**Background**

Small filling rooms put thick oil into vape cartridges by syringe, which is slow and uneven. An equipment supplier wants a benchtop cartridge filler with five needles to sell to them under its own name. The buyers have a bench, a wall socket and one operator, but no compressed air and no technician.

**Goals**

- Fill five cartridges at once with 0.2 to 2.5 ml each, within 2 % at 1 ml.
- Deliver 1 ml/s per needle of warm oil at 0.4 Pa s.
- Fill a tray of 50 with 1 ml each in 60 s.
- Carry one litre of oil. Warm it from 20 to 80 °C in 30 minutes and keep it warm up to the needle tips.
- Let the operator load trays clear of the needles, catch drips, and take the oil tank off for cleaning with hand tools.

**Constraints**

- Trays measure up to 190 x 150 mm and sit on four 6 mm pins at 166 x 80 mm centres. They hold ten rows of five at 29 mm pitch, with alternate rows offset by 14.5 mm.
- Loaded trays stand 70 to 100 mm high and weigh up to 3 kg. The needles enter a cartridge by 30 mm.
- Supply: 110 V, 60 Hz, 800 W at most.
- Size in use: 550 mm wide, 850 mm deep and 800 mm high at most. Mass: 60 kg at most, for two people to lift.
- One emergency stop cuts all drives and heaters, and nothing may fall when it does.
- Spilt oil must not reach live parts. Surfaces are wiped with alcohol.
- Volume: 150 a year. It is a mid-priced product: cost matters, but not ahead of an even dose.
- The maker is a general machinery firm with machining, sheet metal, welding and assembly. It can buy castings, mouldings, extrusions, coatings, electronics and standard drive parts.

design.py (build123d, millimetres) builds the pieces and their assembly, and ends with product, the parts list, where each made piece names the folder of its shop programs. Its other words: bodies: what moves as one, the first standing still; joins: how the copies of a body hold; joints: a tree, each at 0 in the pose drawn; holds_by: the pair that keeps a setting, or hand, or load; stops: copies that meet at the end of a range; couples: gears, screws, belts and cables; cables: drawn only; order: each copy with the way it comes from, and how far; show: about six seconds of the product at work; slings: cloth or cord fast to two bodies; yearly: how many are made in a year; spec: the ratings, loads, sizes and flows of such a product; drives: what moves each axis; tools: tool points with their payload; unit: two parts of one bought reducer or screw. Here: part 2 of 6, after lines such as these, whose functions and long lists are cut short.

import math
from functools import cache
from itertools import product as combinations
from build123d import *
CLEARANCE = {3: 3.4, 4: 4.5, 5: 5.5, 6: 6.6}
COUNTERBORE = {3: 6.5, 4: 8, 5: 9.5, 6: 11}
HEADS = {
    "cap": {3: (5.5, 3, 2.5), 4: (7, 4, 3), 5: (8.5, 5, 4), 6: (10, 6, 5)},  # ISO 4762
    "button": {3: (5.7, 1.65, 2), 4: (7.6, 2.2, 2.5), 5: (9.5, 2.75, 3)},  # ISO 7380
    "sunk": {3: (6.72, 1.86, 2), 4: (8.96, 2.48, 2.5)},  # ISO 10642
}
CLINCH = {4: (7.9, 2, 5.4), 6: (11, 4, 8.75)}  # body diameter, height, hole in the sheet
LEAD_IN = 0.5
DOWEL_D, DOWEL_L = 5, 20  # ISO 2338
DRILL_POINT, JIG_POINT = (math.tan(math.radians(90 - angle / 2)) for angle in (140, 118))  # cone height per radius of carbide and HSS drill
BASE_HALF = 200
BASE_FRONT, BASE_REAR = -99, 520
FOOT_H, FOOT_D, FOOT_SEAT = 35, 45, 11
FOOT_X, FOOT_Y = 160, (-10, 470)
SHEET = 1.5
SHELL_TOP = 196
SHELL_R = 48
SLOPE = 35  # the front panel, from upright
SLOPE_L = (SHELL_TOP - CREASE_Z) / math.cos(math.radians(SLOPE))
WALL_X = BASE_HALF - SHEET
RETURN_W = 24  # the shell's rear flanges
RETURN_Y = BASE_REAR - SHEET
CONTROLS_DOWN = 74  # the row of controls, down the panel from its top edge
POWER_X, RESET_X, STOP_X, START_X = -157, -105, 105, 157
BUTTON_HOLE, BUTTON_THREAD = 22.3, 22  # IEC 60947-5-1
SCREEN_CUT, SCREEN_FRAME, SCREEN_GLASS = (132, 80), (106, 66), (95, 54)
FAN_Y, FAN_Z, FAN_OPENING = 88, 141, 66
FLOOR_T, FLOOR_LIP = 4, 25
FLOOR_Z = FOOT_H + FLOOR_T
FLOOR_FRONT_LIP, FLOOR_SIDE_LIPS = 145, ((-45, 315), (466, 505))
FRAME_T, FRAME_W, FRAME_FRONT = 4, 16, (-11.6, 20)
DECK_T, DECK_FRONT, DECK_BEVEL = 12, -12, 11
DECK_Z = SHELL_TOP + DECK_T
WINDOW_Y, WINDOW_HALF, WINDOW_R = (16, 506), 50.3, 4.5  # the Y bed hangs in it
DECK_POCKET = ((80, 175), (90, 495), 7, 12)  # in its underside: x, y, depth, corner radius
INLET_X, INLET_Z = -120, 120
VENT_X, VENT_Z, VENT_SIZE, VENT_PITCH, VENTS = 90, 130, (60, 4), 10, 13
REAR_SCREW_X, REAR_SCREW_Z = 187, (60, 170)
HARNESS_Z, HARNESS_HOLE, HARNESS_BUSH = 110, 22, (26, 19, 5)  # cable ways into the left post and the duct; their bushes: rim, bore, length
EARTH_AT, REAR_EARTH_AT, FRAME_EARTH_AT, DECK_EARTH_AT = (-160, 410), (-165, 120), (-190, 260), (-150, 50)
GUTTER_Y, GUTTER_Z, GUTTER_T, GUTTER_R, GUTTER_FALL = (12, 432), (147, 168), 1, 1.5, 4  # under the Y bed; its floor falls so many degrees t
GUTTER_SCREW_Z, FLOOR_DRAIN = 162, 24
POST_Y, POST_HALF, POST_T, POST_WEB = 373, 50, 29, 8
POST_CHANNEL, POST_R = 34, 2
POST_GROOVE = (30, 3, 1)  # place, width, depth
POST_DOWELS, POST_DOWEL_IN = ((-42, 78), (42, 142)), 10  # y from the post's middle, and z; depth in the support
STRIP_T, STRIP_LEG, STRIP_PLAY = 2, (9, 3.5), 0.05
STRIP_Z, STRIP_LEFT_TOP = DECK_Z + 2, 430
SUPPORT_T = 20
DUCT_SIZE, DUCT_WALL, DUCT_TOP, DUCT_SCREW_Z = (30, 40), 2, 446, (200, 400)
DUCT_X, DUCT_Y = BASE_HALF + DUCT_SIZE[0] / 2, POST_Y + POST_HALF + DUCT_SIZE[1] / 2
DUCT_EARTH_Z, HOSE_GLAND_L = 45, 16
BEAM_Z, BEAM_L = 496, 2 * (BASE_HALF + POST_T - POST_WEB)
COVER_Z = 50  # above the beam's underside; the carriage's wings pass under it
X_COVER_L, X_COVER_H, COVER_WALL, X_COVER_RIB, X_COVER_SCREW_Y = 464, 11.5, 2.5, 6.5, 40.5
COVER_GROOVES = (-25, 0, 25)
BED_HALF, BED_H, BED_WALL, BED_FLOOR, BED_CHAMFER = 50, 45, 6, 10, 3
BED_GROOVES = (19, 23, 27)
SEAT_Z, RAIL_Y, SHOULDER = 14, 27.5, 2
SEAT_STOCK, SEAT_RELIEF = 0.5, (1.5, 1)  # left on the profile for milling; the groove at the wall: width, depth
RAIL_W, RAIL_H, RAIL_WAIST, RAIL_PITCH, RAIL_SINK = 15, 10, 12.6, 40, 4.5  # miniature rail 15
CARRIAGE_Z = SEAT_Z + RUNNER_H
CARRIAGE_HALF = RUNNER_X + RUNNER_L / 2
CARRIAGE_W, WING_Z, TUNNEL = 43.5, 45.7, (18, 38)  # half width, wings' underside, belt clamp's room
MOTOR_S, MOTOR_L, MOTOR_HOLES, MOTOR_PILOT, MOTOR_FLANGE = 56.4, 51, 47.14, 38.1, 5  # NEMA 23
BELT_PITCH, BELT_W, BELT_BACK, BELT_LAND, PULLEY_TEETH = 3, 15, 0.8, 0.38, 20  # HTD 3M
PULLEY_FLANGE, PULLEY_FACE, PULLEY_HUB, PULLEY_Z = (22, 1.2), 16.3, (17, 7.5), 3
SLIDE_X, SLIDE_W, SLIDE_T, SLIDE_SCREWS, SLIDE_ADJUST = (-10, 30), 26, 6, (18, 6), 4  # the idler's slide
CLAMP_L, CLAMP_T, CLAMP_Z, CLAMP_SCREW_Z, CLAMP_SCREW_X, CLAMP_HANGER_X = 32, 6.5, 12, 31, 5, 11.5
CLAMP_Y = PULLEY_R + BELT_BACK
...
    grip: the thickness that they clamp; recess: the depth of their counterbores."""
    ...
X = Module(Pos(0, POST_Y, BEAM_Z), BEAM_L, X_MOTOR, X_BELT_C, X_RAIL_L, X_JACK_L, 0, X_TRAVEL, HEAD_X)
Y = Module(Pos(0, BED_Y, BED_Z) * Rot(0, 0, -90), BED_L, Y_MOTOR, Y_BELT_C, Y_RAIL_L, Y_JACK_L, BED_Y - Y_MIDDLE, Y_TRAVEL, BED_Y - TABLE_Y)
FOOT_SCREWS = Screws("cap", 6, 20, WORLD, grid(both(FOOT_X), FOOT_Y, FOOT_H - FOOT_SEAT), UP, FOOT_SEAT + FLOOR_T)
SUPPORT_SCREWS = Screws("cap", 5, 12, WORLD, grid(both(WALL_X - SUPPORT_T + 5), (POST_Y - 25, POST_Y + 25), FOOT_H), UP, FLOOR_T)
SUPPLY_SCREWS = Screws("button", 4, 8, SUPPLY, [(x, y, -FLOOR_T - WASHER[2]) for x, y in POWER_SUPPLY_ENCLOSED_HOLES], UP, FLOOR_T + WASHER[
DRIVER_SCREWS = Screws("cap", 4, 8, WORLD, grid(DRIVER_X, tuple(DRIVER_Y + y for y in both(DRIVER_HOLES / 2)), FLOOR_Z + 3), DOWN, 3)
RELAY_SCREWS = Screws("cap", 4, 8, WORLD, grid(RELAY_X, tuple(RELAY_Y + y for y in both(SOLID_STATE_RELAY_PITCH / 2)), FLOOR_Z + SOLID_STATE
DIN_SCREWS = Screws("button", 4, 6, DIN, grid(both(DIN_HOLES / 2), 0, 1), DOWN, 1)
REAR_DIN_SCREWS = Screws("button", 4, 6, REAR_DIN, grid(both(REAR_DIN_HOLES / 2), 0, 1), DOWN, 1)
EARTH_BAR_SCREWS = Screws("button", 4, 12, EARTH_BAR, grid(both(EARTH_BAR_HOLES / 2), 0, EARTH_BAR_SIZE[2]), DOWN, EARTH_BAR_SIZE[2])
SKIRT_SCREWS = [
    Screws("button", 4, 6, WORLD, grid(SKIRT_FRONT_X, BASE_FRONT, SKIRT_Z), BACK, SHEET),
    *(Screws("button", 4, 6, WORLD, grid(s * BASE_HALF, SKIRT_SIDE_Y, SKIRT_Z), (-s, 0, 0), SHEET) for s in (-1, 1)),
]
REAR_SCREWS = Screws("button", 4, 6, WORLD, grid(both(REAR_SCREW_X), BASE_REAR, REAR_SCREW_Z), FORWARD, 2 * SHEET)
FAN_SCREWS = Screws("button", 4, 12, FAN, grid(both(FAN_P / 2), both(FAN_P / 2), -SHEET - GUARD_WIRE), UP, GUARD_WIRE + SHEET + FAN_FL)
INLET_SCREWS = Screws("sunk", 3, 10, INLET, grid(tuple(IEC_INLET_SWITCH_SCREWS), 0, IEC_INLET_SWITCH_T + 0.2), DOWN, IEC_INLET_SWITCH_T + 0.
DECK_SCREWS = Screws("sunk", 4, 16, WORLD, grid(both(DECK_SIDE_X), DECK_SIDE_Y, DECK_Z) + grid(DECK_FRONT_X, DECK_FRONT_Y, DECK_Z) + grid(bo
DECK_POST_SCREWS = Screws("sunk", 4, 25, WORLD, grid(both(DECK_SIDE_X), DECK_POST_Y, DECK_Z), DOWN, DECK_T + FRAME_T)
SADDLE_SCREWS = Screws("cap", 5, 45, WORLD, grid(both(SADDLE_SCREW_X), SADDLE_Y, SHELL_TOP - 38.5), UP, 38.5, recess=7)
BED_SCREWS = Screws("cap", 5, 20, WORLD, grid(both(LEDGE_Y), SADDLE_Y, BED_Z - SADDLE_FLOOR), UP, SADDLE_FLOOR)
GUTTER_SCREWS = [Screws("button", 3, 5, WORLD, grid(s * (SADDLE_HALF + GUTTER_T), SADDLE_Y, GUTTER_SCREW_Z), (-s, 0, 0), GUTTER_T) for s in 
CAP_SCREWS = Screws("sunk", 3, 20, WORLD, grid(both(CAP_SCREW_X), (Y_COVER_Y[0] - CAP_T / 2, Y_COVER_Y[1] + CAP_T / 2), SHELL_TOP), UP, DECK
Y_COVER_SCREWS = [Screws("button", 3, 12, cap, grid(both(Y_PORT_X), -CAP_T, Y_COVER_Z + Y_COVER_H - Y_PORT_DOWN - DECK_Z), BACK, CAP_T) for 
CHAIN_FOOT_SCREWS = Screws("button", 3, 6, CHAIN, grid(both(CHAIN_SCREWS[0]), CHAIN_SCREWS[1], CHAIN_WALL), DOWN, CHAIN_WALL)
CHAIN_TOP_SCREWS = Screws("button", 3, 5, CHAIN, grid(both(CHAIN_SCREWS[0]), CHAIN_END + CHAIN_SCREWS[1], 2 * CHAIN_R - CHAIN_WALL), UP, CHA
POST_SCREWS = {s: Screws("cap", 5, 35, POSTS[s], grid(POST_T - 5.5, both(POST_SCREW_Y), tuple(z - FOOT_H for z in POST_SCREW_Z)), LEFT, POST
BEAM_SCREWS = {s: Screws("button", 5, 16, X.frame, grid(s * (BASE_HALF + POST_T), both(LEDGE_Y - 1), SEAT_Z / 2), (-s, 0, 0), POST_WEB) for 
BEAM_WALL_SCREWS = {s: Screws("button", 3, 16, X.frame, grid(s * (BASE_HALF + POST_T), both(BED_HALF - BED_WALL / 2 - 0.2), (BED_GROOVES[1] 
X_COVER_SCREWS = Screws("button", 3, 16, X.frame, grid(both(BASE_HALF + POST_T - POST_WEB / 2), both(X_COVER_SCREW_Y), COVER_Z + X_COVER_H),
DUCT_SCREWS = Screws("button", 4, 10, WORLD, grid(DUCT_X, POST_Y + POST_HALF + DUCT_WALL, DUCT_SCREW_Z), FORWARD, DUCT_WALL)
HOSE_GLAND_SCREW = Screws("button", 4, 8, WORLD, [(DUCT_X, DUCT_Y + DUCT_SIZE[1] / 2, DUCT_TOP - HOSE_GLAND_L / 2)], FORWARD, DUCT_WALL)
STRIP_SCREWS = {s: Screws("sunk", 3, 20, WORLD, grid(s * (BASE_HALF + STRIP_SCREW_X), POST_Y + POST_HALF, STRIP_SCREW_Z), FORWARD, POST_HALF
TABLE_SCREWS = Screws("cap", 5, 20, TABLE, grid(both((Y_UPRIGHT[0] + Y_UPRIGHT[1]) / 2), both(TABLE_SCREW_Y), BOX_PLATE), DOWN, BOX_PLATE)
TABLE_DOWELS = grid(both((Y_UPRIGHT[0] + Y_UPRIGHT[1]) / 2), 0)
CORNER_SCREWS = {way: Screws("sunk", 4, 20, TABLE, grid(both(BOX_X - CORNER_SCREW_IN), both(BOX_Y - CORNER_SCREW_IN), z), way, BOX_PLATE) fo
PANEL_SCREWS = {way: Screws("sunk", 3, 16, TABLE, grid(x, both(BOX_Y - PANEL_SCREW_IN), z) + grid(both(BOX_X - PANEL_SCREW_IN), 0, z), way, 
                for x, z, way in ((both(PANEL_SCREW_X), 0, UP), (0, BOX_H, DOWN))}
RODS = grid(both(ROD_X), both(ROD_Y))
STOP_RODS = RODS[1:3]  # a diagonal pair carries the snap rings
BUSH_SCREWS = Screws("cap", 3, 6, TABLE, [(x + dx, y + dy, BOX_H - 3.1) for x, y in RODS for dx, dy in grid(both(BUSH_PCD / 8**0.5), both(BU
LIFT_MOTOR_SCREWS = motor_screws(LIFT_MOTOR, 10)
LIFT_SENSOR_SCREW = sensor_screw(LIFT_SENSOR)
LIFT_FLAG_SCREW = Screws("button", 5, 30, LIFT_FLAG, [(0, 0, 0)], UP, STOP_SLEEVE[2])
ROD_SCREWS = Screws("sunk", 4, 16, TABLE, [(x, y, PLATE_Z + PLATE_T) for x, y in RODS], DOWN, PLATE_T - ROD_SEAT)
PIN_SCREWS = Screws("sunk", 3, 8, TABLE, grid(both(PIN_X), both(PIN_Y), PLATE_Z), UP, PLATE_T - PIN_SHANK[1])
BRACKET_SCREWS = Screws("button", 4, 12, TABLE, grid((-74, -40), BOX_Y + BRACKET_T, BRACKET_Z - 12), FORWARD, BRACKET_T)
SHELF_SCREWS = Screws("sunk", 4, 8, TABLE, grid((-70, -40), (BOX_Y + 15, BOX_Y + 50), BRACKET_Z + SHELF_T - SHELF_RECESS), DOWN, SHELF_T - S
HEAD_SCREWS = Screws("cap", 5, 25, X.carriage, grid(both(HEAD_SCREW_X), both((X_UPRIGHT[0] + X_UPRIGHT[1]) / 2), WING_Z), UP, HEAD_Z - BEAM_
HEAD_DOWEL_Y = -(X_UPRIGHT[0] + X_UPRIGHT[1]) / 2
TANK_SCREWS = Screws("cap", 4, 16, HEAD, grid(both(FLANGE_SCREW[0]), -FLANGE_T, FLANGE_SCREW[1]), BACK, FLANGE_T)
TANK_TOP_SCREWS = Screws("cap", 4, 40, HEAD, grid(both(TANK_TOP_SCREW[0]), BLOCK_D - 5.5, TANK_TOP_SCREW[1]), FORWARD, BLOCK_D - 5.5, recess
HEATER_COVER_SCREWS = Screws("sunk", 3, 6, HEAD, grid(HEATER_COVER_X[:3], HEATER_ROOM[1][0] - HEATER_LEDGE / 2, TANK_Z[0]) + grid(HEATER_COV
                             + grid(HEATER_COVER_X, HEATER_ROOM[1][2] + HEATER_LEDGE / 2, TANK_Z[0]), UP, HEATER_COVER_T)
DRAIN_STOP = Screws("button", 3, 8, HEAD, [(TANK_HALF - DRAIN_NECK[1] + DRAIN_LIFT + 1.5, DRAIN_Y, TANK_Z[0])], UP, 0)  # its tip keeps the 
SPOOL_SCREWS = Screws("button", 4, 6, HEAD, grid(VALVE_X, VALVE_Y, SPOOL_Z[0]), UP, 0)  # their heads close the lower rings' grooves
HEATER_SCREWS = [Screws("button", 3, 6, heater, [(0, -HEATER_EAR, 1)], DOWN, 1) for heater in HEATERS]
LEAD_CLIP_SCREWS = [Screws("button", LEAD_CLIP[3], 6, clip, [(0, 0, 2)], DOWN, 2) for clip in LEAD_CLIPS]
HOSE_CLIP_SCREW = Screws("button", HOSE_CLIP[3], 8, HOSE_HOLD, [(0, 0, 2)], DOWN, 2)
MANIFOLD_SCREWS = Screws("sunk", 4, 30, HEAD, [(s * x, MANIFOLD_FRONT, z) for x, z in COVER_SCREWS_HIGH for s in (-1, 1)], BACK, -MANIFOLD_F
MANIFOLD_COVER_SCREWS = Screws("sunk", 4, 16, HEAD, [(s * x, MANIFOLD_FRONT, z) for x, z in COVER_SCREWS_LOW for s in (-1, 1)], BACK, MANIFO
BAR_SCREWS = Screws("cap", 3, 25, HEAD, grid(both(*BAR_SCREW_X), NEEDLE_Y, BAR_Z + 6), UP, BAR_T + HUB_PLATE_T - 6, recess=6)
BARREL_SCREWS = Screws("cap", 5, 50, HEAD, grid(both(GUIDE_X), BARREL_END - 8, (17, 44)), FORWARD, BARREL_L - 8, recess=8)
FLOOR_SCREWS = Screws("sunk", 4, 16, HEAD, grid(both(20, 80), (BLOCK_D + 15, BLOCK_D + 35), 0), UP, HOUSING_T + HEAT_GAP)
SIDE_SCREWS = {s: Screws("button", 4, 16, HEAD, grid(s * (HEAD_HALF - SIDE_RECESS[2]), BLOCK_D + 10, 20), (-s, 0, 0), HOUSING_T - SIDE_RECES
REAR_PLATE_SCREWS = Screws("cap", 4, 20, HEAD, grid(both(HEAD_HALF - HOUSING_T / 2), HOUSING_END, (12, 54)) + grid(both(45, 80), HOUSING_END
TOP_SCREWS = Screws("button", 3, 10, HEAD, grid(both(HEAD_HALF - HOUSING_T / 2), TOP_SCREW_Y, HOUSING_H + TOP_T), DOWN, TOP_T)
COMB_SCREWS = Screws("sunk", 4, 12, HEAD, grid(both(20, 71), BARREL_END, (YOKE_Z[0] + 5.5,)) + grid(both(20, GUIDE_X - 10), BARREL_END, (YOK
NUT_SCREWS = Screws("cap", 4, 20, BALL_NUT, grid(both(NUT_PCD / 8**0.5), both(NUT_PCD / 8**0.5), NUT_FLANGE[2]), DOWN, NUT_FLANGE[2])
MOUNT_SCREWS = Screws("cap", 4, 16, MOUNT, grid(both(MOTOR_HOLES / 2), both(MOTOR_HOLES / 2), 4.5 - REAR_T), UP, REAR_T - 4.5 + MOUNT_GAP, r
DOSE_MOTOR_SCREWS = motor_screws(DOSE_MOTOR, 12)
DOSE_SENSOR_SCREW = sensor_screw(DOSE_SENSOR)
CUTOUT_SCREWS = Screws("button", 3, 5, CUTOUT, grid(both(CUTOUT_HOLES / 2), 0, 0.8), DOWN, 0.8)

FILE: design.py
STAND_SCREWS = Screws("sunk", 4, 12, STAND, grid(both(STAND_SCREW_X), STAND_T / 2, -TOP_T), UP, TOP_T)
STAND_COVER_SCREWS = Screws("button", 3, 10, STAND, grid(both(STAND_SCREW_X), STAND_T + STAND_COVER_T, STAND_SCREW_Z), FORWARD, STAND_COVER_T)
SOCKET_SCREWS = Screws("button", 3, 10, STAND, grid(both(STAND_WAY[0] + 3.2), -2, PLUG_Z), BACK, 2)
BOARD_POINTS = grid(both(BOARD_HOLES[0] / 2), both(BOARD_HOLES[1] / 2))
BOARD_SCREWS = Screws("button", 3, 6, BOARD, [(x, y, 0) for x, y in BOARD_POINTS], UP, BOARD_T)
DOSE_STOPS = Screws("cap", 6, 8, HEAD, grid(both(35), YOKE_Y + YOKE_L + STROKE + HEADS["cap"][6][0] / 2, HOUSING_T), DOWN, 0)  # their heads stop the yoke
LIFT_BUMPERS = grid(both(LIFT_BUMPER_X), 0, PLATE_Z - BUMPER_H)

# ---- Earth points: anodising and paint insulate, and are masked here
EARTH_TAGS = {
    "floor": Pos(*EARTH_AT, FLOOR_Z),
    "beam": X.frame * Pos(-183, LEDGE_Y - 1, SEAT_Z) * Rot(0, 0, 90),
    "table": TABLE * Pos(-40, 10, BOX_PLATE),
    "block": HEAD * Pos(-HEATER_AT[0], BLOCK_SENSE_Y, BARREL_BLOCK_H) * Rot(0, 0, 90),
    "housing": HEAD * Pos(-55, 228, HOUSING_T) * Rot(0, 0, 90),
    "tank": HEAD * Pos(TANK_EARTH_X, GLAND_AT[0], HEATER_ROOM_TOP) * Rot(180, 0, 90),
    "duct": Pos(DUCT_X, POST_Y + POST_HALF + DUCT_WALL, DUCT_EARTH_Z) * Rot(-90, 0, 180),
    "deck": Pos(*DECK_EARTH_AT, SHELL_TOP) * Rot(180, 0, 180),
    "shell": Pos(*FRAME_EARTH_AT, SHELL_TOP - FRAME_T) * Rot(180, 0, -90),
    "rear": Pos(REAR_EARTH_AT[0], RETURN_Y, REAR_EARTH_AT[1]) * Rot(90, 0, 180),
    "housing top": HEAD * Pos(*TOP_EARTH_AT, HOUSING_H) * Rot(180, 0, -90),
}
EARTH_SCREWS = {name: Screws("button", 4, 6, tag, [(0, 0, 1)], DOWN, 1) for name, tag in EARTH_TAGS.items() if name not in ("duct", "rear", "housing top")}
EARTH_SCREWS["housing top"] = Screws("button", 4, 5, EARTH_TAGS["housing top"], [(0, 0, 1)], DOWN, 1)  # ends flush with the top
EARTH_SCREWS["duct"] = Screws("button", 4, 10, EARTH_TAGS["duct"], [(0, 0, 1)], DOWN, 1 + DUCT_WALL)
REAR_EARTH_SCREW = Screws("button", 4, 8, EARTH_TAGS["rear"], [(0, 0, -SHEET)], UP, SHEET + 1)


# ==== Base: most of these pieces share the product's origin
def make_shell():
    """Side walls, round corners and front skirt: one strip, whose cut edges stand square to the sheet."""
    corner_x, corner_y, bend = BASE_HALF - SHELL_R, BASE_FRONT + SHELL_R, 2 * SHEET
    with BuildPart() as form:
        with BuildSketch(Plane.XY.offset(FOOT_H)) as plan:
            rectangle(both(BASE_HALF), (BASE_FRONT, RETURN_Y - bend))
            fillet(plan.vertices().group_by(Axis.Y)[0], SHELL_R)
        extrude(amount=SHELL_TOP - FOOT_H)
        split(bisect_by=Plane(PANEL), keep=Keep.BOTTOM)
    walls = [f for f in form.faces() if abs(f.normal_at().Z) < 0.01 and f.normal_at().Y < 0.5]
    with BuildPart() as shell:
        add([Solid.thicken(wall, -SHEET) for wall in walls])
        with BuildSketch(Plane.XY.offset(FOOT_H)):  # rear flanges
            with Locations((BASE_HALF - bend, RETURN_Y - bend)):
                Circle(bend)
                Circle(SHEET, mode=Mode.SUBTRACT)
                Rectangle(bend, bend, align=Align.MIN, mode=Mode.INTERSECT)
            rectangle((BASE_HALF - RETURN_W, BASE_HALF - bend), (RETURN_Y - SHEET, RETURN_Y))
            mirror(about=Plane.YZ)
        extrude(amount=SHELL_TOP - FOOT_H)
        bore([(-BASE_HALF, FAN_Y, FAN_Z)], RIGHT, FAN_OPENING, SHEET)
        bore([(-BASE_HALF, POST_Y, HARNESS_Z), (WALL_X, DUCT_Y, HARNESS_Z)], RIGHT, HARNESS_HOLE, SHEET)
        bore(grid(both(REAR_SCREW_X), RETURN_Y, REAR_SCREW_Z), FORWARD, CLINCH[4][2], SHEET)
        for s in (-1, 1):  # the posts' dowels pass
            bore([(s * BASE_HALF, POST_Y + s * y, z) for y, z in POST_DOWELS], (-s, 0, 0), DOWEL_D + 2, SHEET)
        for screws in (*SKIRT_SCREWS, FAN_SCREWS, *POST_SCREWS.values()):
            screws.clear(WORLD)
    return shell.part


def make_front_panel():
    """Lies on the row of controls, its face at z = 0; welded between the shell's walls."""
    slope = math.radians(SLOPE)
    knee = CONTROLS_DOWN - SLOPE_L + SHELL_R / math.sin(slope)
    with BuildPart() as panel:
        with BuildSketch():
            rectangle(both(WALL_X), (knee, CONTROLS_DOWN))
            depth = SHELL_R / math.sin(slope) - SHEET * math.tan(slope)
            rectangle(both(BASE_HALF - SHELL_R), (knee - depth, knee))
            with Locations(*grid(both(BASE_HALF - SHELL_R), knee)):
                Ellipse(SHELL_R - SHEET, depth)
            rectangle(both(BASE_HALF), (CONTROLS_DOWN, SLOPE_L), mode=Mode.SUBTRACT)
            RectangleRounded(*SCREEN_CUT, 1, mode=Mode.SUBTRACT)
            with Locations(*grid((POWER_X, RESET_X, STOP_X, START_X), 0)):
                Circle(BUTTON_HOLE / 2, mode=Mode.SUBTRACT)
        extrude(amount=-SHEET)
    return panel.part


def make_top_frame():
    rear = RETURN_Y - SHEET
    with BuildPart() as frame:
        with BuildSketch(Plane.XY.offset(SHELL_TOP)):
            rectangle(both(WALL_X), (FRAME_FRONT[0], rear), 2)
            rectangle(both(WALL_X - FRAME_W), (FRAME_FRONT[1], rear - FRAME_W + 2), 8, mode=Mode.SUBTRACT)
            rectangle(both(SADDLE_HALF + GUTTER_T + 2), (GUTTER_Y[0] - 2, FRAME_FRONT[1] + 1), mode=Mode.SUBTRACT)  # the gutter and the Y belt's jack screw pass
        extrude(amount=-FRAME_T)
        DECK_SCREWS.tap(through=FRAME_T)
        EARTH_SCREWS["shell"].tap(WORLD, through=FRAME_T)
        DECK_POST_SCREWS.clear()
    return frame.part


def floor_lip(plane, edge, span):
    """A lip of the floor, bent up at a radius of one thickness; edge: its outer face along the plane's x."""
    side, outer = math.copysign(1, edge), 2 * FLOOR_T
    with BuildSketch(plane.offset(span[0])) as lip:
        with Locations((edge - side * outer, FOOT_H + outer)):
            Circle(outer)
            Circle(FLOOR_T, mode=Mode.SUBTRACT)
        rectangle((edge - side * outer, edge), (FOOT_H, FOOT_H + outer), mode=Mode.INTERSECT)
        rectangle((edge - side * FLOOR_T, edge), (FOOT_H + outer, FOOT_H + FLOOR_LIP))
    extrude(lip.sketch, amount=span[1] - span[0], dir=plane.z_dir)


def make_floor():
    inset = SHEET + 2 * FLOOR_T
    with BuildPart() as floor:
        with BuildSketch(Plane.XY.offset(FOOT_H)) as plan:
            rectangle(both(BASE_HALF - inset), (BASE_FRONT + inset, RETURN_Y - 2 * SHEET))
            fillet(plan.vertices().group_by(Axis.Y)[0], SHELL_R - inset)
        extrude(amount=FLOOR_T)
        floor_lip(Plane.YZ, BASE_FRONT + SHEET, both(FLOOR_FRONT_LIP))
        for edge, (y0, y1) in combinations(both(WALL_X), FLOOR_SIDE_LIPS):
            floor_lip(Plane.XZ, edge, (-y1, -y0))
        bore(grid(both(FOOT_X), FOOT_Y, FOOT_H), UP, CLINCH[6][2], FLOOR_T)
        bore(grid(0, GUTTER_Y, FOOT_H), UP, FLOOR_DRAIN, FLOOR_T)  # under the gutter's ends
        for screws in (SUPPORT_SCREWS, SUPPLY_SCREWS):
            screws.clear(WORLD)
        for screws in (DRIVER_SCREWS, RELAY_SCREWS, DIN_SCREWS, REAR_DIN_SCREWS, EARTH_BAR_SCREWS, EARTH_SCREWS["floor"], *SKIRT_SCREWS):
            screws.tap(WORLD, through=FLOOR_T)
    return floor.part


def make_rear_panel():
    with BuildPart() as panel:
        with BuildSketch(Plane.XZ.offset(-BASE_REAR)):
            rectangle(both(BASE_HALF - 2 * SHEET), (FOOT_H, SHELL_TOP), 2)
            with Locations((INLET_X, INLET_Z)):
                RectangleRounded(IEC_INLET_SWITCH_CUT_W + 0.3, IEC_INLET_SWITCH_CUT_H + 0.3, 1, mode=Mode.SUBTRACT)
            with Locations((VENT_X, VENT_Z)):
                with GridLocations(VENT_PITCH, 1, VENTS, 1):
                    SlotOverall(*VENT_SIZE, rotation=90, mode=Mode.SUBTRACT)
        extrude(amount=SHEET)
        REAR_SCREWS.clear()
        REAR_EARTH_SCREW.clear(WORLD)
        bore(grid(tuple(INLET_X + x for x in IEC_INLET_SWITCH_SCREWS), BASE_REAR, INLET_Z), FORWARD, CLEARANCE[3], SHEET)
    return panel.part


def make_deck():
    with BuildPart() as deck:
        block(both(BASE_HALF), (DECK_FRONT, BASE_REAR), (SHELL_TOP, DECK_Z))
        chamfer(deck.edges().filter_by(Axis.X).group_by(Axis.Z)[-1].sort_by(Axis.Y)[0], DECK_BEVEL)
        with BuildSketch(Plane.XY.offset(DECK_Z)):
            rectangle(both(WINDOW_HALF), WINDOW_Y, WINDOW_R)
            with Locations((CHAIN_X, CHAIN_Y + CHAIN_SLOT[0])):
                SlotOverall(*CHAIN_SLOT[1:], rotation=90)
        extrude(amount=-DECK_T, mode=Mode.SUBTRACT)
        x, y, depth, r = DECK_POCKET
        with BuildSketch(Plane.XY.offset(SHELL_TOP)):
            rectangle(x, y, r)
            mirror(about=Plane.YZ)
        extrude(amount=depth, mode=Mode.SUBTRACT)
        for screws in (DECK_SCREWS, DECK_POST_SCREWS, CAP_SCREWS):
            screws.clear()
        SADDLE_SCREWS.tap()
        CHAIN_FOOT_SCREWS.tap(WORLD)
        EARTH_SCREWS["deck"].tap(WORLD)
        bore([(*FRAME_EARTH_AT, SHELL_TOP)], UP, 7, 3)  # clears the tip of the shell's earth screw
    return deck.part


def make_slot_collar():
    """Keeps oil on the deck out of the cable slot; it stands between the chain's sides."""
    (place, length, width), (wall, high) = CHAIN_SLOT, SLOT_COLLAR
    with BuildPart() as collar:
        with BuildSketch():
            with Locations((0, place)):
                SlotOverall(length + 2 * wall, width + 2 * wall, rotation=90)
                SlotOverall(length, width, rotation=90, mode=Mode.SUBTRACT)
        extrude(amount=high)
    return collar.part


def make_post_support():
    with BuildPart() as support:
        block((-SUPPORT_T, 0), both(POST_HALF), (0, SHELL_TOP - FRAME_T - FLOOR_Z))
        bore([(0, 0, HARNESS_Z - FLOOR_Z)], LEFT, HARNESS_HOLE, SUPPORT_T, LEAD_IN)
        bore([(0, y, z - FLOOR_Z) for y, z in POST_DOWELS], LEFT, DOWEL_TIGHT, SUPPORT_T, 0.3)  # press fit
        POST_SCREWS[1].tap(SUPPORTS[1])
        SUPPORT_SCREWS.tap(SUPPORTS[1])
        DECK_POST_SCREWS.tap(SUPPORTS[1])
    return support.part


def make_saddle():
    with BuildPart() as saddle:
        with BuildSketch(Plane.XZ) as outline:
            rectangle(both(SADDLE_HALF), (-SADDLE_FLOOR, SHELL_TOP - BED_Z))
            rectangle(both(WINDOW_HALF), (0, BED_H), BED_CHAMFER + WINDOW_HALF - BED_HALF, mode=Mode.SUBTRACT)
        extrude(amount=SADDLE_T / 2, both=True)
        SADDLE_SCREWS.clear(SADDLES[0])
        BED_SCREWS.clear(SADDLES[0])
        for screws in GUTTER_SCREWS:
            screws.tap(SADDLES[0])
    return saddle.part


def make_gutter():
    """Catches the oil that gets through the Y bed, and leads it past the electrics to two holes in the floor."""
    edge, top = GUTTER_Z
    low = edge - SADDLE_HALF * math.tan(math.radians(GUTTER_FALL))
    with BuildPart() as gutter:
        with BuildSketch(Plane.XZ.offset(-GUTTER_Y[0])) as section:
            Polygon((-SADDLE_HALF, edge), (0, low), (SADDLE_HALF, edge), (SADDLE_HALF, top), (-SADDLE_HALF, top), align=None)
            inside = fillet([v for v in section.vertices() if v.Y < top - 1], GUTTER_R)
            offset(amount=GUTTER_T)
            add(inside, mode=Mode.SUBTRACT)
            rectangle(both(2 * SADDLE_HALF), (0, top), mode=Mode.INTERSECT)
        extrude(amount=GUTTER_Y[1] - GUTTER_Y[0], dir=BACK)
        for screws in GUTTER_SCREWS:
            screws.clear()
    return gutter.part


# ==== Bridge
def post_section():
    """x runs outward from the post's inner face."""
    with BuildSketch() as section:
        rectangle((0, POST_T), both(POST_HALF))
        fillet(section.vertices().group_by(Axis.X)[-1], POST_R)
        rectangle((0, POST_T - POST_WEB), both(POST_CHANNEL), mode=Mode.SUBTRACT)
        place, width, depth = POST_GROOVE
        for s in (-1, 1):
            rectangle((POST_T - depth, POST_T), (s * place - width / 2, s * place + width / 2), mode=Mode.SUBTRACT)
    return section.sketch


def post(side):
    top = BEAM_Z + COVER_Z - FOOT_H
    with BuildPart() as upright:
        extrude(post_section(), amount=top)
        block((0, POST_T - POST_WEB), both(POST_HALF), (BEAM_Z - FOOT_H, top), Mode.SUBTRACT)  # the beam's seat
        dowel_holes([(0, y, z - FOOT_H) for y, z in POST_DOWELS], RIGHT, DOWEL_L - POST_DOWEL_IN)
        for screws in (POST_SCREWS[side], BEAM_SCREWS[side], BEAM_WALL_SCREWS[side], STRIP_SCREWS[side]):
            screws.clear(POSTS[side])
        X_COVER_SCREWS.tap(POSTS[side])
        if side > 0:
            DUCT_SCREWS.tap(POSTS[side])
            EARTH_SCREWS["duct"].tap(POSTS[side])
            bore([(POST_T, 0, BEAM_Z + BED_FLOOR - SLIDE_T / 2 - FOOT_H)], LEFT, COUNTERBORE[3], POST_WEB)  # for the belt's jack screw
    return upright.part


def make_left_post():
    return post(-1)


def make_right_post():
    return post(1)


def strip_section():
    """The post's cover: its legs lie between the post's flanges."""
    half, (deep, thick) = POST_CHANNEL - STRIP_PLAY, STRIP_LEG
    with BuildSketch() as section:
        Polygon((0, 0), (0, half - LEAD_IN), (LEAD_IN, half), (deep - LEAD_IN, half), (deep, half - LEAD_IN), (deep, half - thick), (STRIP_T, half - thick), (STRIP_T, 0), align=None)
        mirror(about=Plane.XZ)
    return section.sketch


def post_cover(side, top):
    with BuildPart() as cover:
        extrude(strip_section(), amount=top - STRIP_Z, dir=UP)
        STRIP_SCREWS[side].tap(STRIPS[side], through=STRIP_LEG[1])
    return cover.part


def make_left_post_cover():
    return post_cover(-1, STRIP_LEFT_TOP)


def make_right_post_cover():
    return post_cover(1, BEAM_Z - 0.5)


def make_cable_duct():
    with BuildPart() as duct:
        with BuildSketch():
            Rectangle(*DUCT_SIZE)
            Rectangle(*(v - 2 * DUCT_WALL for v in DUCT_SIZE), mode=Mode.SUBTRACT)
        extrude(amount=DUCT_TOP - FOOT_H)
        for screws in (DUCT_SCREWS, HOSE_GLAND_SCREW, EARTH_SCREWS["duct"]):
            screws.clear(DUCT)
        bore(grid(0, DUCT_SIZE[1] / 2, tuple(z - FOOT_H for z in (*DUCT_SCREW_Z, DUCT_EARTH_Z))), FORWARD, 9, DUCT_WALL)  # for screw and driver
        bore([(-DUCT_SIZE[0] / 2, 0, HARNESS_Z - FOOT_H)], RIGHT, HARNESS_HOLE, DUCT_WALL)
    return duct.part

def bed_section():
    """Across the module, as extruded: y and z. The rails' seats and their low shoulders carry stock."""
    shoulder, inside, seat = RAIL_Y - RAIL_W / 2, BED_HALF - BED_WALL, SEAT_Z + SEAT_STOCK
    relief_y, relief_z = inside - SEAT_RELIEF[0], SEAT_Z - SEAT_RELIEF[1]
    with BuildSketch() as section:
        Polygon((0, 0), (BED_HALF - BED_CHAMFER, 0), (BED_HALF, BED_CHAMFER), (BED_HALF, BED_H), (inside, BED_H), (inside, relief_z), (relief_y, relief_z), (relief_y, seat),
                (shoulder + SEAT_STOCK, seat), (shoulder + SEAT_STOCK, SEAT_Z + SHOULDER), (shoulder - SHOULDER, SEAT_Z + SHOULDER), (shoulder - SHOULDER, BED_FLOOR), (0, BED_FLOOR), align=None)
        with Locations(*grid(BED_HALF, BED_GROOVES)):
            Rectangle(0.8, 0.8, rotation=45, mode=Mode.SUBTRACT)
        mirror(about=Plane.YZ)
    return section.sketch


def rail_seats():
    """From each shoulder to its relief groove. One rail lies against its shoulder; the other is free, and is set parallel by the carriage."""
    shoulder, relief = RAIL_Y - RAIL_W / 2, BED_HALF - BED_WALL - SEAT_RELIEF[0]
    return (shoulder, relief), (SEAT_STOCK - shoulder, -relief)


def bed(module):
    """The profile with what both modules have: seats of rails and motor, the idler's pocket, and holes for rails, switch and stops."""
    with BuildPart() as channel:
        extrude(Plane.YZ * bed_section(), amount=module.length / 2, both=True)
        for seat in rail_seats():
            block(both(module.length / 2), seat, (SEAT_Z, SEAT_Z + SHOULDER), Mode.SUBTRACT)
        with BuildSketch(Plane.XY.offset(BED_FLOOR)):
            rectangle((module.idler_x + SLIDE_X[0] - SLIDE_ADJUST, module.idler_x + SLIDE_X[1] + SLIDE_ADJUST), both(SLIDE_W / 2 + 0.3), 4.5)
        extrude(amount=-SLIDE_T, mode=Mode.SUBTRACT)
        bore([(module.motor_x, 0, 0)], UP, PILOT_SEAT_D, SEAT_Z + SHOULDER, LEAD_IN)
        bore(grid(tuple(module.at + x for x in both(CLAMP_SCREW_X)), BED_HALF, CLAMP_SCREW_Z), FORWARD, 7.5, BED_WALL)  # for the belt clamp's screws
        module.rail_screws.tap()
        module.switch_screws.tap(module.frame)
        module.jack_screw.clear()
        module.motor_screws.tap(module.frame)
        module.slide_screws.tap(module.frame, through=BED_FLOOR - SLIDE_T)
        module.stop_screws.tap(through=SEAT_Z)
    return channel.part


def make_beam():
    with BuildPart() as beam:
        add(bed(X))
        for screws in (*BEAM_SCREWS.values(), *BEAM_WALL_SCREWS.values()):
            screws.tap()
        EARTH_SCREWS["beam"].tap(X.frame)
        bore(grid(X_LEAD_X, both(SWITCH_Y), 0), UP, X_LEAD_HOLE, SEAT_Z)
    return beam.part


def make_y_bed():
    with BuildPart() as channel:
        add(bed(Y))
        BED_SCREWS.tap(Y.frame)
    return channel.part


def x_cover_section():
    with BuildSketch() as section:
        rectangle(both(BED_HALF), (COVER_Z + X_COVER_H - COVER_WALL, COVER_Z + X_COVER_H))
        for y, width in ((BED_HALF - COVER_WALL, COVER_WALL), (X_COVER_SCREW_Y - X_COVER_RIB / 2, X_COVER_RIB)):  # the ribs carry the screws
            for s in (-1, 1):
                rectangle((s * y, s * (y + width)), (COVER_Z, COVER_Z + X_COVER_H))
        with Locations(*grid(COVER_GROOVES, COVER_Z + X_COVER_H)):
            Rectangle(0.8, 0.8, rotation=45, mode=Mode.SUBTRACT)
    return section.sketch


def make_beam_cover():
    with BuildPart() as cover:
        extrude(Plane.YZ * x_cover_section(), amount=X_COVER_L / 2, both=True)
        X_COVER_SCREWS.clear()
    return cover.part


def y_cover_section():
    with BuildSketch() as section:
        rectangle(both(Y_COVER_HALF), (Y_COVER_H - COVER_WALL, Y_COVER_H))
        for s in (-1, 1):
            rectangle((s * (Y_COVER_HALF - COVER_WALL), s * Y_COVER_HALF), (0, Y_COVER_H))
            rectangle((s * (Y_COVER_HALF - Y_PORT_BOSS), s * Y_COVER_HALF), (Y_COVER_H - Y_PORT_BOSS, Y_COVER_H))
    return section.sketch


def make_y_cover():
    with BuildPart() as cover:
        extrude(Plane.XZ * y_cover_section(), amount=Y_COVER_Y[1] - Y_COVER_Y[0], dir=BACK)
        for screws in Y_COVER_SCREWS:
            screws.tap(Y_COVER)
    return cover.part


def make_end_cap():
    step = Y_COVER_Z - DECK_Z
    with BuildPart() as cap:
        with BuildSketch(Plane.XZ) as outline:
            rectangle(both(Y_COVER_HALF), (step, step + Y_COVER_H))
            rectangle(both(CAP_HALF), (0, step))
            fillet([v for v in outline.vertices() if abs(v.Y - step) < 0.01 and abs(v.X) < Y_COVER_HALF - 1], 1.6)
        extrude(amount=CAP_T)
        Y_COVER_SCREWS[0].clear()
        CAP_SCREWS.tap(CAPS[0])
    return cap.part


def carriage(module, wing_top, wing_l, upright):
    """Four feet on the ball carriages, a tunnel for the belt clamp, and wings that rise outside the cover."""
    inner, outer, top = upright
    with BuildPart() as body:
        block(both(CARRIAGE_HALF), both(CARRIAGE_W), (CARRIAGE_Z, wing_top))
        block(both(CARRIAGE_HALF), both(BED_HALF), (WING_Z, wing_top))
        with BuildSketch(Plane.XY.offset(WING_Z)) as wings:
            rectangle(both(CARRIAGE_HALF), both(BED_HALF))
            rectangle(both(wing_l / 2), both(outer))
            if wing_l < 2 * CARRIAGE_HALF:
                fillet([v for v in wings.vertices() if abs(abs(v.Y) - BED_HALF) < 0.01 and abs(v.X) < CARRIAGE_HALF - 1], 6.5)
        extrude(amount=wing_top - WING_Z)
        for s in (-1, 1):
            block(both(wing_l / 2), (s * inner, s * outer), (wing_top, top))
        block(both(TUNNEL[0]), both(CARRIAGE_W), (CARRIAGE_Z, TUNNEL[1]), Mode.SUBTRACT)
        block(both(CARRIAGE_HALF), both(PULLEY_FLANGE[0] / 2 - 2), (CARRIAGE_Z, TUNNEL[1]), Mode.SUBTRACT)  # passes over the idler's screw
        module.runner_screws.clear()
        module.hanger_screws.clear()
        module.flag_screws.tap()
        for s in (-1, 1):
            tap([(s * CARRIAGE_HALF, BUMPER_Y, BUMPER_Z)], (-s, 0, 0), BUMPER_THREAD, BUMPER_STUD)
    return body.part


def make_x_carriage():
    with BuildPart() as body:
        add(carriage(X, X_WING_TOP, 2 * CARRIAGE_HALF, X_UPRIGHT))
        HEAD_SCREWS.clear()
        bore(grid(both(HEAD_DOWEL_X), HEAD_DOWEL_Y, X_UPRIGHT[2]), DOWN, DOWEL_TIGHT, X_UPRIGHT[2] - WING_Z, 0.3)  # press fit
    return body.part


def make_y_carriage():
    with BuildPart() as body:
        add(carriage(Y, Y_WING_TOP, Y_WING_L, Y_UPRIGHT))
        TABLE_SCREWS.tap(Y.carriage)
        dowel_holes([(y, x, Y_UPRIGHT[2]) for x, y in TABLE_DOWELS], DOWN, DOWEL_L - BOX_PLATE + 1.5)
    return body.part


def make_belt_block():
    with BuildPart() as jaw:
        block(both(CLAMP_L / 2), (CLAMP_Y, CLAMP_Y + CLAMP_T), (CLAMP_Z, TUNNEL[1]))
        X.clamp_screws.clear()
        X.hanger_screws.tap()
    return jaw.part


def make_belt_clamp_plate():
    """Its grooves take the belt's teeth. Its upper step closes on the belt block, which leaves the belt a little squeezed."""
    width, depth = CLAMP_GROOVE
    with BuildPart() as plate:
        block(both(CLAMP_PLATE_L / 2), (CLAMP_Y - CLAMP_PLATE_T, CLAMP_Y), (CLAMP_STEP_Z, TUNNEL[1] - 0.5))
        block(both(CLAMP_PLATE_L / 2), (CLAMP_Y - CLAMP_PLATE_T, CLAMP_FACE_Y), (CLAMP_Z, CLAMP_STEP_Z))
        with BuildSketch(Plane.XZ.offset(-CLAMP_FACE_Y)):
            with Locations((0, CLAMP_Z)):
                with GridLocations(BELT_PITCH, 1, CLAMP_GROOVES, 1):
                    SlotOverall(2 * (CLAMP_STEP_Z - CLAMP_Z - 0.1), width, rotation=90)
        extrude(amount=depth, mode=Mode.SUBTRACT)
        X.clamp_screws.tap(through=CLAMP_PLATE_T)
    return plate.part


def make_idler_slide():
    with BuildPart() as slide:
        with BuildSketch():
            rectangle(SLIDE_X, both(SLIDE_W / 2), 4.5)
            with Locations(*grid(SLIDE_SCREWS[0], both(SLIDE_SCREWS[1]))):
                SlotOverall(CLEARANCE[4] + 2 * SLIDE_ADJUST, CLEARANCE[4], mode=Mode.SUBTRACT)
        extrude(amount=-SLIDE_T)
        X.idler_screw.tap(through=SLIDE_T)
        tap([(SLIDE_X[1], 0, -SLIDE_T / 2)], LEFT, 3, Y_JACK_L - Y.jack_screw.grip + SLIDE_ADJUST)
    return slide.part


def make_switch_flag():
    """A steel vane on the carriage's end."""
    heel, bend = -CARRIAGE_HALF, 2 * FLAG_T
    with BuildPart() as flag:
        with BuildSketch(Plane.XZ.offset(-SWITCH_Y)):
            with Locations((heel - bend, FLAG_Z + bend)):
                Circle(bend)
                Circle(FLAG_T, mode=Mode.SUBTRACT)
            rectangle((heel - bend, heel), (FLAG_Z, FLAG_Z + bend), mode=Mode.INTERSECT)
            rectangle((heel - FLAG_L, heel - bend), (FLAG_Z, FLAG_Z + FLAG_T))
            rectangle((heel - FLAG_T, heel), (FLAG_Z + bend, FLAG_TOP))
        extrude(amount=FLAG_W / 2, both=True)
        X.flag_screws.clear()
    return flag.part


def make_thermal_spacer():  # keeps the head's heat from the carriage
    with BuildPart() as spacer:
        Box(2 * CARRIAGE_HALF, X_UPRIGHT[1] - X_UPRIGHT[0], SPACER_T, align=LOW)
        HEAD_SCREWS.clear(SPACERS[0])
        bore(grid(both(HEAD_DOWEL_X), 0, 0), UP, CLEARANCE[DOWEL_D], SPACER_T)
    return spacer.part


# ==== Table
def make_box_bottom():
    with BuildPart() as plate:
        with BuildSketch():
            RectangleRounded(2 * BOX_X, 2 * BOX_Y, BOX_R)
        extrude(amount=BOX_PLATE)
        bore([(x, y, BOX_PLATE) for x, y in RODS if (x, y) not in STOP_RODS], DOWN, ROD_D + 2, BOX_PLATE)
        bore([(x, y, BOX_PLATE) for x, y in STOP_RODS], DOWN, RING_D + 2, BOX_PLATE)
        bore([(0, 0, BOX_PLATE)], DOWN, LIFT_SCREW_D + 2, BOX_PLATE)
        bore([(x, y, BOX_PLATE) for x, y in TABLE_DOWELS], DOWN, DOWEL_TIGHT, BOX_PLATE, 0.3)  # press fit
        for screws in (TABLE_SCREWS, CORNER_SCREWS[UP], PANEL_SCREWS[UP]):
            screws.clear()
        EARTH_SCREWS["table"].tap(TABLE, through=BOX_PLATE)
    return plate.part


def make_box_top():
    with BuildPart() as plate:
        with BuildSketch(Plane.XY.offset(BOX_H)):
            RectangleRounded(2 * BOX_X, 2 * BOX_Y, BOX_R)
        extrude(amount=-BOX_PLATE)
        with BuildSketch(Plane.XY.offset(LIFT_MOTOR_Z)):  # the motor's seat
            RectangleRounded(MOTOR_S + 3, MOTOR_S + 3, 6.5)
        extrude(amount=-BOX_PLATE, mode=Mode.SUBTRACT)
        bore([(0, 0, LIFT_MOTOR_Z)], UP, PILOT_SEAT_D, BOX_H - LIFT_MOTOR_Z, LEAD_IN)
        bore([(x, y, BOX_H) for x, y in RODS], DOWN, BUSH_FLANGE[0] + 0.5, BUSH_FLANGE[1])
        bore([(x, y, BOX_H - BUSH_FLANGE[1]) for x, y in RODS], DOWN, BUSH_D, BOX_PLATE, LEAD_IN)
        bore([(0, LIFT_FLAG_Y, BOX_H)], DOWN, STOP_SLEEVE[1] + 2, BOX_PLATE)
        tap(LIFT_BUMPERS, DOWN, BUMPER_THREAD, through=BOX_PLATE)
        BUSH_SCREWS.tap(through=BOX_PLATE)
        LIFT_MOTOR_SCREWS.tap(TABLE, through=BOX_PLATE)
        LIFT_SENSOR_SCREW.tap(TABLE)
        CORNER_SCREWS[DOWN].clear()
        PANEL_SCREWS[DOWN].clear()
    return plate.part


def make_box_corner():
    with BuildPart() as corner:
        with BuildSketch() as section:
            rectangle((0, CORNER), (0, CORNER))
            fillet(section.vertices().sort_by_distance((0, 0))[0], BOX_R)
        extrude(amount=WALL_H)
        for screws in CORNER_SCREWS.values():
            screws.tap(CORNERS[0])
    return corner.part


def box_panel(half, place):
    with BuildPart() as panel:
        block(both(half - CORNER), (0, PANEL_T), (0, WALL_H))
        for screws in PANEL_SCREWS.values():
            screws.tap(place)
    return panel.part


def make_box_front():
    return box_panel(BOX_X, BOX_FRONT)


def make_box_side():
    return box_panel(BOX_Y, BOX_SIDES[0])


def make_box_rear():
    x, z = TABLE_CABLE
    with BuildPart() as panel:
        add(box_panel(BOX_X, BOX_REAR))
        bore([(-x, 0, z - BOX_PLATE)], BACK, GROMMET[0], PANEL_T)
        BRACKET_SCREWS.tap(BOX_REAR, through=PANEL_T)
    return panel.part


def make_fixture_plate():
    with BuildPart() as plate:
        with BuildSketch(Plane.XY.offset(PLATE_Z)):
            RectangleRounded(2 * BOX_X, 2 * BOX_Y, BOX_R)
            for (half, depth), edge, turn in ((SCALLOP_FRONT, BOX_Y, 90), (SCALLOP_SIDE, BOX_X, 0)):
                radius = (half**2 + depth**2) / (2 * depth)
                with PolarLocations(edge - depth + radius, 2, turn):
                    Circle(radius, mode=Mode.SUBTRACT)
        extrude(amount=PLATE_T)
        bore([(x, y, PLATE_Z) for x, y in RODS], UP, ROD_SEAT_D, ROD_SEAT, LEAD_IN)
        bore(grid(both(PIN_X), both(PIN_Y), PLATE_Z), UP, PIN_HOLE, PLATE_T, (HEADS["sunk"][3][0] - PIN_HOLE) / 2)  # countersunk from below
        ROD_SCREWS.clear()
        tap([(0, 0, PLATE_Z)], UP, 5, LIFT_STUD)
        LIFT_FLAG_SCREW.tap(TABLE)
    return plate.part


def make_lift_rod():
    top, r = PLATE_Z + ROD_SEAT, ROD_D / 2
    root, width = RING_GROOVE
    groove = [(r, RING_Z), (root / 2, RING_Z), (root / 2, RING_Z + width), (r, RING_Z + width)]
    with BuildPart() as rod:
        with BuildSketch(Plane.XZ):
            Polygon((0, ROD_END), (r - 1, ROD_END), (r, ROD_END + 1), *groove, (r, top - LEAD_IN), (r - LEAD_IN, top), (0, top), align=None)
        revolve(axis=Axis.Z)
        ROD_SCREWS.tap(TABLE * Pos(*RODS[0], 0))
    return rod.part


def bracket_section():
    with BuildSketch() as section:
        rectangle((BOX_Y, BOX_Y + BRACKET_LEGS[0]), (BRACKET_Z - BRACKET_T, BRACKET_Z))
        rectangle((BOX_Y, BOX_Y + BRACKET_T), (BRACKET_Z - BRACKET_LEGS[1], BRACKET_Z))
    return section.sketch


def make_tray_bracket():
    x, z = TABLE_CABLE
    with BuildPart() as bracket:
        extrude(Plane.YZ.offset(BRACKET_X[0]) * bracket_section(), amount=BRACKET_X[1] - BRACKET_X[0])
        bore([(x, BOX_Y, z)], BACK, GROMMET[1] + 0.5, BRACKET_T)
        BRACKET_SCREWS.clear()
        SHELF_SCREWS.tap(through=BRACKET_T)
        CHAIN_TOP_SCREWS.tap(TABLE, through=BRACKET_T)
    return bracket.part


def shelf_outline(inset, r):
    rectangle((SHELF_X[0] + inset, SHELF_X[1] - inset), (BOX_Y + inset, BOX_Y + SHELF_W - inset), r)


def make_shelf():
    with BuildPart() as shelf:
        with BuildSketch(Plane.XY.offset(BRACKET_Z)):
            shelf_outline(0, 2)
        extrude(amount=SHELF_T)
        with BuildSketch(Plane.XY.offset(BRACKET_Z + SHELF_T)):
            shelf_outline(SHELF_RIM - 0.3, 4.3)
        extrude(amount=-SHELF_RECESS, mode=Mode.SUBTRACT)
        SHELF_SCREWS.clear()
    return shelf.part


def make_drip_tray():
    bottom = BRACKET_Z + SHELF_T - SHELF_RECESS
    with BuildPart() as tray:
        with BuildSketch(Plane.XY.offset(bottom)):
            shelf_outline(SHELF_RIM, 4)
        extrude(amount=TRAY_H)
        with BuildSketch(Plane.XY.offset(bottom + TRAY_WALL)):
            shelf_outline(SHELF_RIM + TRAY_WALL + 0.5, 5.5)
        extrude(amount=TRAY_H, mode=Mode.SUBTRACT)
    return tray.part


# ==== Head
def seal_seat(points, way, inner):
    """The recess for a face O-ring of that bore."""
    bore(points, way, inner + 2 * CORD + 0.2, SEAL_SEAT)


def heater_well(points, way, d, length):
    bore(points, way, d + 0.05, length + HEATER_SLACK, point=JIG_POINT)


def make_valve_block():
    """Each spool's waist joins its barrel to the tank (raised) or to its needle (lowered); it opens the one before it shuts the other."""
    seat_z, dowel_y = BLOCK_H - CAN_NOSE[1] - 0.5, POST_Y + HEAD_DOWEL_Y - HEAD_Y
    with BuildPart() as body:
        block(both(HEAD_HALF), (0, BLOCK_D), (0, BLOCK_H))
        bore(grid(VALVE_X, VALVE_Y, BLOCK_H), DOWN, CAN_SEAT_D, BLOCK_H - seat_z, LEAD_IN)
        bore(grid(VALVE_X, VALVE_Y, seat_z), DOWN, SPOOL_BORE, seat_z, LEAD_IN)
        sink([facing(p, UP) for p in grid(VALVE_X, VALVE_Y, 0)], [(SPOOL_BORE / 2 + LEAD_IN, 0), (SPOOL_BORE / 2, LEAD_IN)])  # for the lower rings
        tap(grid(VALVE_X, BLOCK_D, BLOCK_H - CAN_NOSE[1] / 2), FORWARD, 4, through=BLOCK_D - VALVE_Y)  # holds the actuator
        front_ports, rear_ports = grid(VALVE_X, 0, (INLET_PORT_Z, OUTLET_PORT_Z)), grid(VALVE_X, BLOCK_D, AXIS_Z)
        bore(front_ports, BACK, PORT_D, VALVE_Y)
        bore(rear_ports, FORWARD, PORT_D, BLOCK_D - VALVE_Y)
        seal_seat(front_ports, BACK, PORT_SEAL)
        seal_seat(rear_ports, FORWARD, BARREL_SEAL)
        dowel_holes([(-HEAD_DOWEL_X, dowel_y, 0)], UP, HEAD_DOWEL_IN + 1.5)
        with BuildSketch():
            with Locations((HEAD_DOWEL_X, dowel_y)):
                SlotCenterToCenter(HEAT_SLOT, DOWEL_SLIP)
        extrude(amount=HEAD_DOWEL_IN + 1, mode=Mode.SUBTRACT)
        TANK_TOP_SCREWS.clear()
        for screws in (TANK_SCREWS, MANIFOLD_SCREWS, BARREL_SCREWS, HEAD_SCREWS, LEAD_CLIP_SCREWS[1]):
            screws.tap(HEAD)
    return body.part


def tank_room(grow=0.0):
    rectangle(both(TANK_HALF - TANK_WALL + grow), (TANK_FRONT + TANK_WALL - grow, TANK_REAR + grow), TANK_R + grow)


def heater_room(grow=0.0):
    (left, knee, right), (front, waist, rear) = HEATER_ROOM
    with BuildSketch(Plane.XY.offset(TANK_Z[0])) as room:
        rectangle((left - grow, knee + grow), (front - grow, rear + grow))
        rectangle((left - grow, right + grow), (waist - grow, rear + grow))
        fillet(room.vertices(), HEATER_ROOM_R)
    return room.sketch


def make_tank():
    """Holds a litre. The pistons draw from a sump; heater, cut-out and probe lie in a closed room under the floor."""
    bottom, rim = TANK_Z
    boss_x, boss_y, boss_top = TANK_BOSS
    (step_y, step_z), fall = TANK_STEP, math.radians(SUCTION_FALL)
    with BuildPart() as tank:
        with BuildSketch(Plane.XY.offset(bottom)) as plan:
            rectangle(both(TANK_HALF), (TANK_FRONT, 0))
            fillet(plan.vertices().group_by(Axis.Y)[0], TANK_CORNER)
            rectangle(both(HEAD_HALF), (-FLANGE_T, 0))
            fillet([v for v in plan.vertices() if abs(v.Y + FLANGE_T) < 0.01 and abs(v.X) < HEAD_HALF - 1], FLANGE_R)
        extrude(amount=rim - bottom)
        block(both(HEAD_HALF), (-FLANGE_T, 0), (rim, rim + 4))  # a lip behind the lid
        block(both(HEAD_HALF), (step_y[0], 0), (bottom, FLANGE_Z), Mode.SUBTRACT)
        block(both(HEAD_HALF), step_y, (bottom, step_z), Mode.SUBTRACT)
        with BuildSketch(Plane.XY.offset(boss_top)):
            tank_room()
        extrude(amount=rim - boss_top, mode=Mode.SUBTRACT)
        with BuildSketch(Plane.XY.offset(TANK_FLOOR)) as floor:  # round the boss
            tank_room()
            rectangle((boss_x, TANK_HALF), boss_y, mode=Mode.SUBTRACT)
            fillet([v for v in floor.vertices() if min(abs(v.Y - y) for y in boss_y) < 0.01 and v.X > boss_x + 1], TANK_R)
        extrude(amount=boss_top - TANK_FLOOR, mode=Mode.SUBTRACT)
        with BuildSketch(Plane.XY.offset(rim)):  # the gasket's seat
            tank_room(GASKET_SEAT[0])
        extrude(amount=-GASKET_SEAT[1], mode=Mode.SUBTRACT)
        with BuildSketch(Plane.XY.offset(SUMP_Z)):
            with Locations((0, SUMP_Y)):
                SlotOverall(*SUMP_SIZE)
        extrude(amount=TANK_FLOOR - SUMP_Z, mode=Mode.SUBTRACT)
        ports = [facing(p, (0, -math.cos(fall), -math.sin(fall))) for p in grid(VALVE_X, 0, INLET_PORT_Z)]
        sink(ports, [(PORT_D / 2, -PORT_D), (PORT_D / 2, SUCTION_L)])
        # The drain cock: thread, the seal's bore, the seat, and the way down to the spout
        tap([(TANK_HALF, DRAIN_Y, DRAIN_Z)], LEFT, DRAIN_D, DRAIN_THREAD[1], pitch=DRAIN_PITCH)
        bore([(TANK_HALF, DRAIN_Y, DRAIN_Z)], LEFT, SPOOL_BORE, DRAIN_SEAT)
        bore([(TANK_HALF, DRAIN_Y, DRAIN_Z)], LEFT, DRAIN_WAY, TANK_HALF - boss_x + 2, point=DRILL_POINT)
        bore([(SPOUT_X, DRAIN_Y, bottom)], UP, SPOUT_HOLE, DRAIN_Z - bottom, 0.3)  # press fit
        DRAIN_STOP.tap(through=DRAIN_Z - bottom)
        # The heater's room, its cover's seat, and the cord's way in
        extrude(heater_room(), amount=HEATER_ROOM_TOP - bottom, dir=UP, mode=Mode.SUBTRACT)
        extrude(heater_room(HEATER_LEDGE), amount=HEATER_COVER_T, dir=UP, mode=Mode.SUBTRACT)
        with BuildSketch(Plane.XY.offset(HEATER_ROOM_TOP)):
            with Locations((HEATER_ROOM[0][2] - GLAND_ROOM[0] / 2, GLAND_AT[0])):
                RectangleRounded(*GLAND_ROOM[:2], HEATER_ROOM_R)
        extrude(amount=GLAND_ROOM[2] - HEATER_ROOM_TOP, mode=Mode.SUBTRACT)
        tap([(TANK_HALF, *GLAND_AT)], LEFT, GLAND_THREAD[0], through=TANK_HALF - HEATER_ROOM[0][2] + GLAND_ROOM[0] / 2)
        tap([(-TANK_HALF, *SPARE_WELL)], RIGHT, 5, 6)
        tap(grid(both(FLANGE_JACK[0]), 0, FLANGE_JACK[1]), FORWARD, 4, through=2 * FLANGE_T)  # for screws that push the tank off when cold oil sticks it
        TANK_SCREWS.clear()
        for screws in (TANK_TOP_SCREWS, HEATER_COVER_SCREWS, EARTH_SCREWS["tank"]):
            screws.tap(HEAD)
    return tank.part


def make_heater_cover():
    with BuildPart() as cover:
        extrude(heater_room(HEATER_LEDGE - 0.2), amount=HEATER_COVER_T, dir=UP)
        HEATER_COVER_SCREWS.clear()
    return cover.part


def make_lid():
    with BuildPart() as lid:
        with BuildSketch(Plane.XY.offset(TANK_Z[1])):
            rectangle(both(TANK_HALF), (TANK_FRONT, TANK_REAR + TANK_WALL), TANK_CORNER)
        extrude(amount=LID_T)
        with BuildSketch(Plane.XY.offset(TANK_Z[1])):
            tank_room(-0.3)
            rectangle(both(TANK_HALF - TANK_WALL - LID_RIM), (TANK_FRONT + TANK_WALL + LID_RIM, TANK_REAR - LID_RIM), TANK_R, Mode.SUBTRACT)
            with Locations((0, LID_Y)):
                Circle(LID_BOSS / 2)
        extrude(amount=-LID_SPIGOT)
        tap([(0, LID_Y, TANK_Z[1] + LID_T)], DOWN, 5, through=LID_T + LID_SPIGOT)
        bore([(0, TANK_REAR - 8, TANK_Z[1] + LID_T)], DOWN, 1.5, LID_T)  # lets air in as the oil falls
    return lid.part


def make_lid_gasket():
    # Keeps dust out of the vented tank. The lid lies on it by its own weight, up to 0.3 higher than drawn
    with BuildPart() as gasket:
        with BuildSketch(Plane.XY.offset(TANK_Z[1] - GASKET_SEAT[1])):
            tank_room(GASKET_SEAT[0] - 0.1)
            rectangle(both(TANK_HALF - TANK_WALL - 0.2), (TANK_FRONT + TANK_WALL + 0.2, TANK_REAR - 0.2), TANK_R - 0.2, Mode.SUBTRACT)
        extrude(amount=CORD)
    return gasket.part


def make_lid_knob():
    foot, neck, rim = KNOB_FOOT / 2, KNOB_NECK / 2, KNOB_D / 2
    with BuildPart() as knob:
        with BuildSketch(Plane.XZ):
            with BuildLine():
                Polyline((foot, 1.5), (foot, 0), (1.9, 0), (1.9, -1.5), (2.5, -1.5), (2.5, 0.5 - KNOB_STUD), (2, -KNOB_STUD), (0, -KNOB_STUD), (0, KNOB_H))
                RadiusArc((0, KNOB_H), (rim, KNOB_H - 3.5), 21)
                Line((rim, KNOB_H - 3.5), (rim, KNOB_H - 5.5))
                Line((rim, KNOB_H - 5.5), (neck + 2, 11.5))
                ThreePointArc((neck + 2, 11.5), (neck, 8), (neck + 1.5, 4))
                Line((neck + 1.5, 4), (foot, 1.5))
            make_face()
        revolve(axis=Axis.Z)
    return knob.part


def make_drain_plug():
    """The spindle of a screw-down cock, as it stands shut: a washer on its tip closes the seat, an O-ring seals it, and a screw in its neck keeps it in."""
    r, land, neck, stem, stud = DRAIN_D / 2, DRAIN_LAND / 2, DRAIN_NECK[0] / 2, DRAIN_STEM[0] / 2, DRAIN_STUD[0] / 2 - 0.02
    nose, shoulder, (outer, inner) = DRAIN_WASHER[0] / 2, DRAIN_WASHER[3] - DRAIN_SEAT, DRAIN_THREAD
    barb, end = shoulder - DRAIN_WASHER[2], DRAIN_STEM[1] + DRAIN_STUD[1]
    with BuildPart() as plug:
        with BuildSketch(Plane.XZ):
            Polygon((0, barb - 1), (nose, barb - 1), (nose + 0.5, barb - 0.5), (nose + 0.5, barb), (nose, barb), (nose, shoulder), (land, shoulder),
                    *grooved(land, SPOOL_SEAL / 2, [-DRAIN_SEAL_AT], SEAL_GROOVE_W), (land, -DRAIN_NECK[1]), (neck, -DRAIN_NECK[1]), (neck, -inner), (r - 0.6, -inner), (r, 0.6 - inner),
                    (r, -outer - 0.6), (r - 0.6, -outer), (stem, -outer), (stem, DRAIN_STEM[1]), (stud, DRAIN_STEM[1]), (stud, end - LEAD_IN), (stud - LEAD_IN, end), (0, end), align=None)
        revolve(axis=Axis.Z)
        bore([(0, -r, DRAIN_STEM[1] + KNOB_PIN[2])], BACK, KNOB_PIN[0], DRAIN_D)
    return plug.part

def manifold_outline():
    bottom, top = MANIFOLD_Z
    Polygon((-BAR_HALF, bottom), (BAR_HALF, bottom), (HEAD_HALF, MANIFOLD_KNEE), (HEAD_HALF, top), (-HEAD_HALF, top), (-HEAD_HALF, MANIFOLD_KNEE), align=None)


def channel_line(k):
    """The middle of the k-th of five oil ways that draw the valves' pitch in to the needles': x and z."""
    valve, needle = VALVE_X[k], NEEDLE_X[k]
    with BuildLine() as line:
        if valve == needle:
            Line((valve, OUTLET_PORT_Z), (needle, CHANNEL_END))
        else:
            FilletPolyline((valve, OUTLET_PORT_Z), (valve, CHANNEL_Z[0]), (needle, CHANNEL_Z[1]), (needle, CHANNEL_END), radius=CHANNEL_R)
    return line.wire()


def round_channel(k, distance):
    """The loop at that distance from its middle."""
    return channel_line(k).offset_2d(distance)
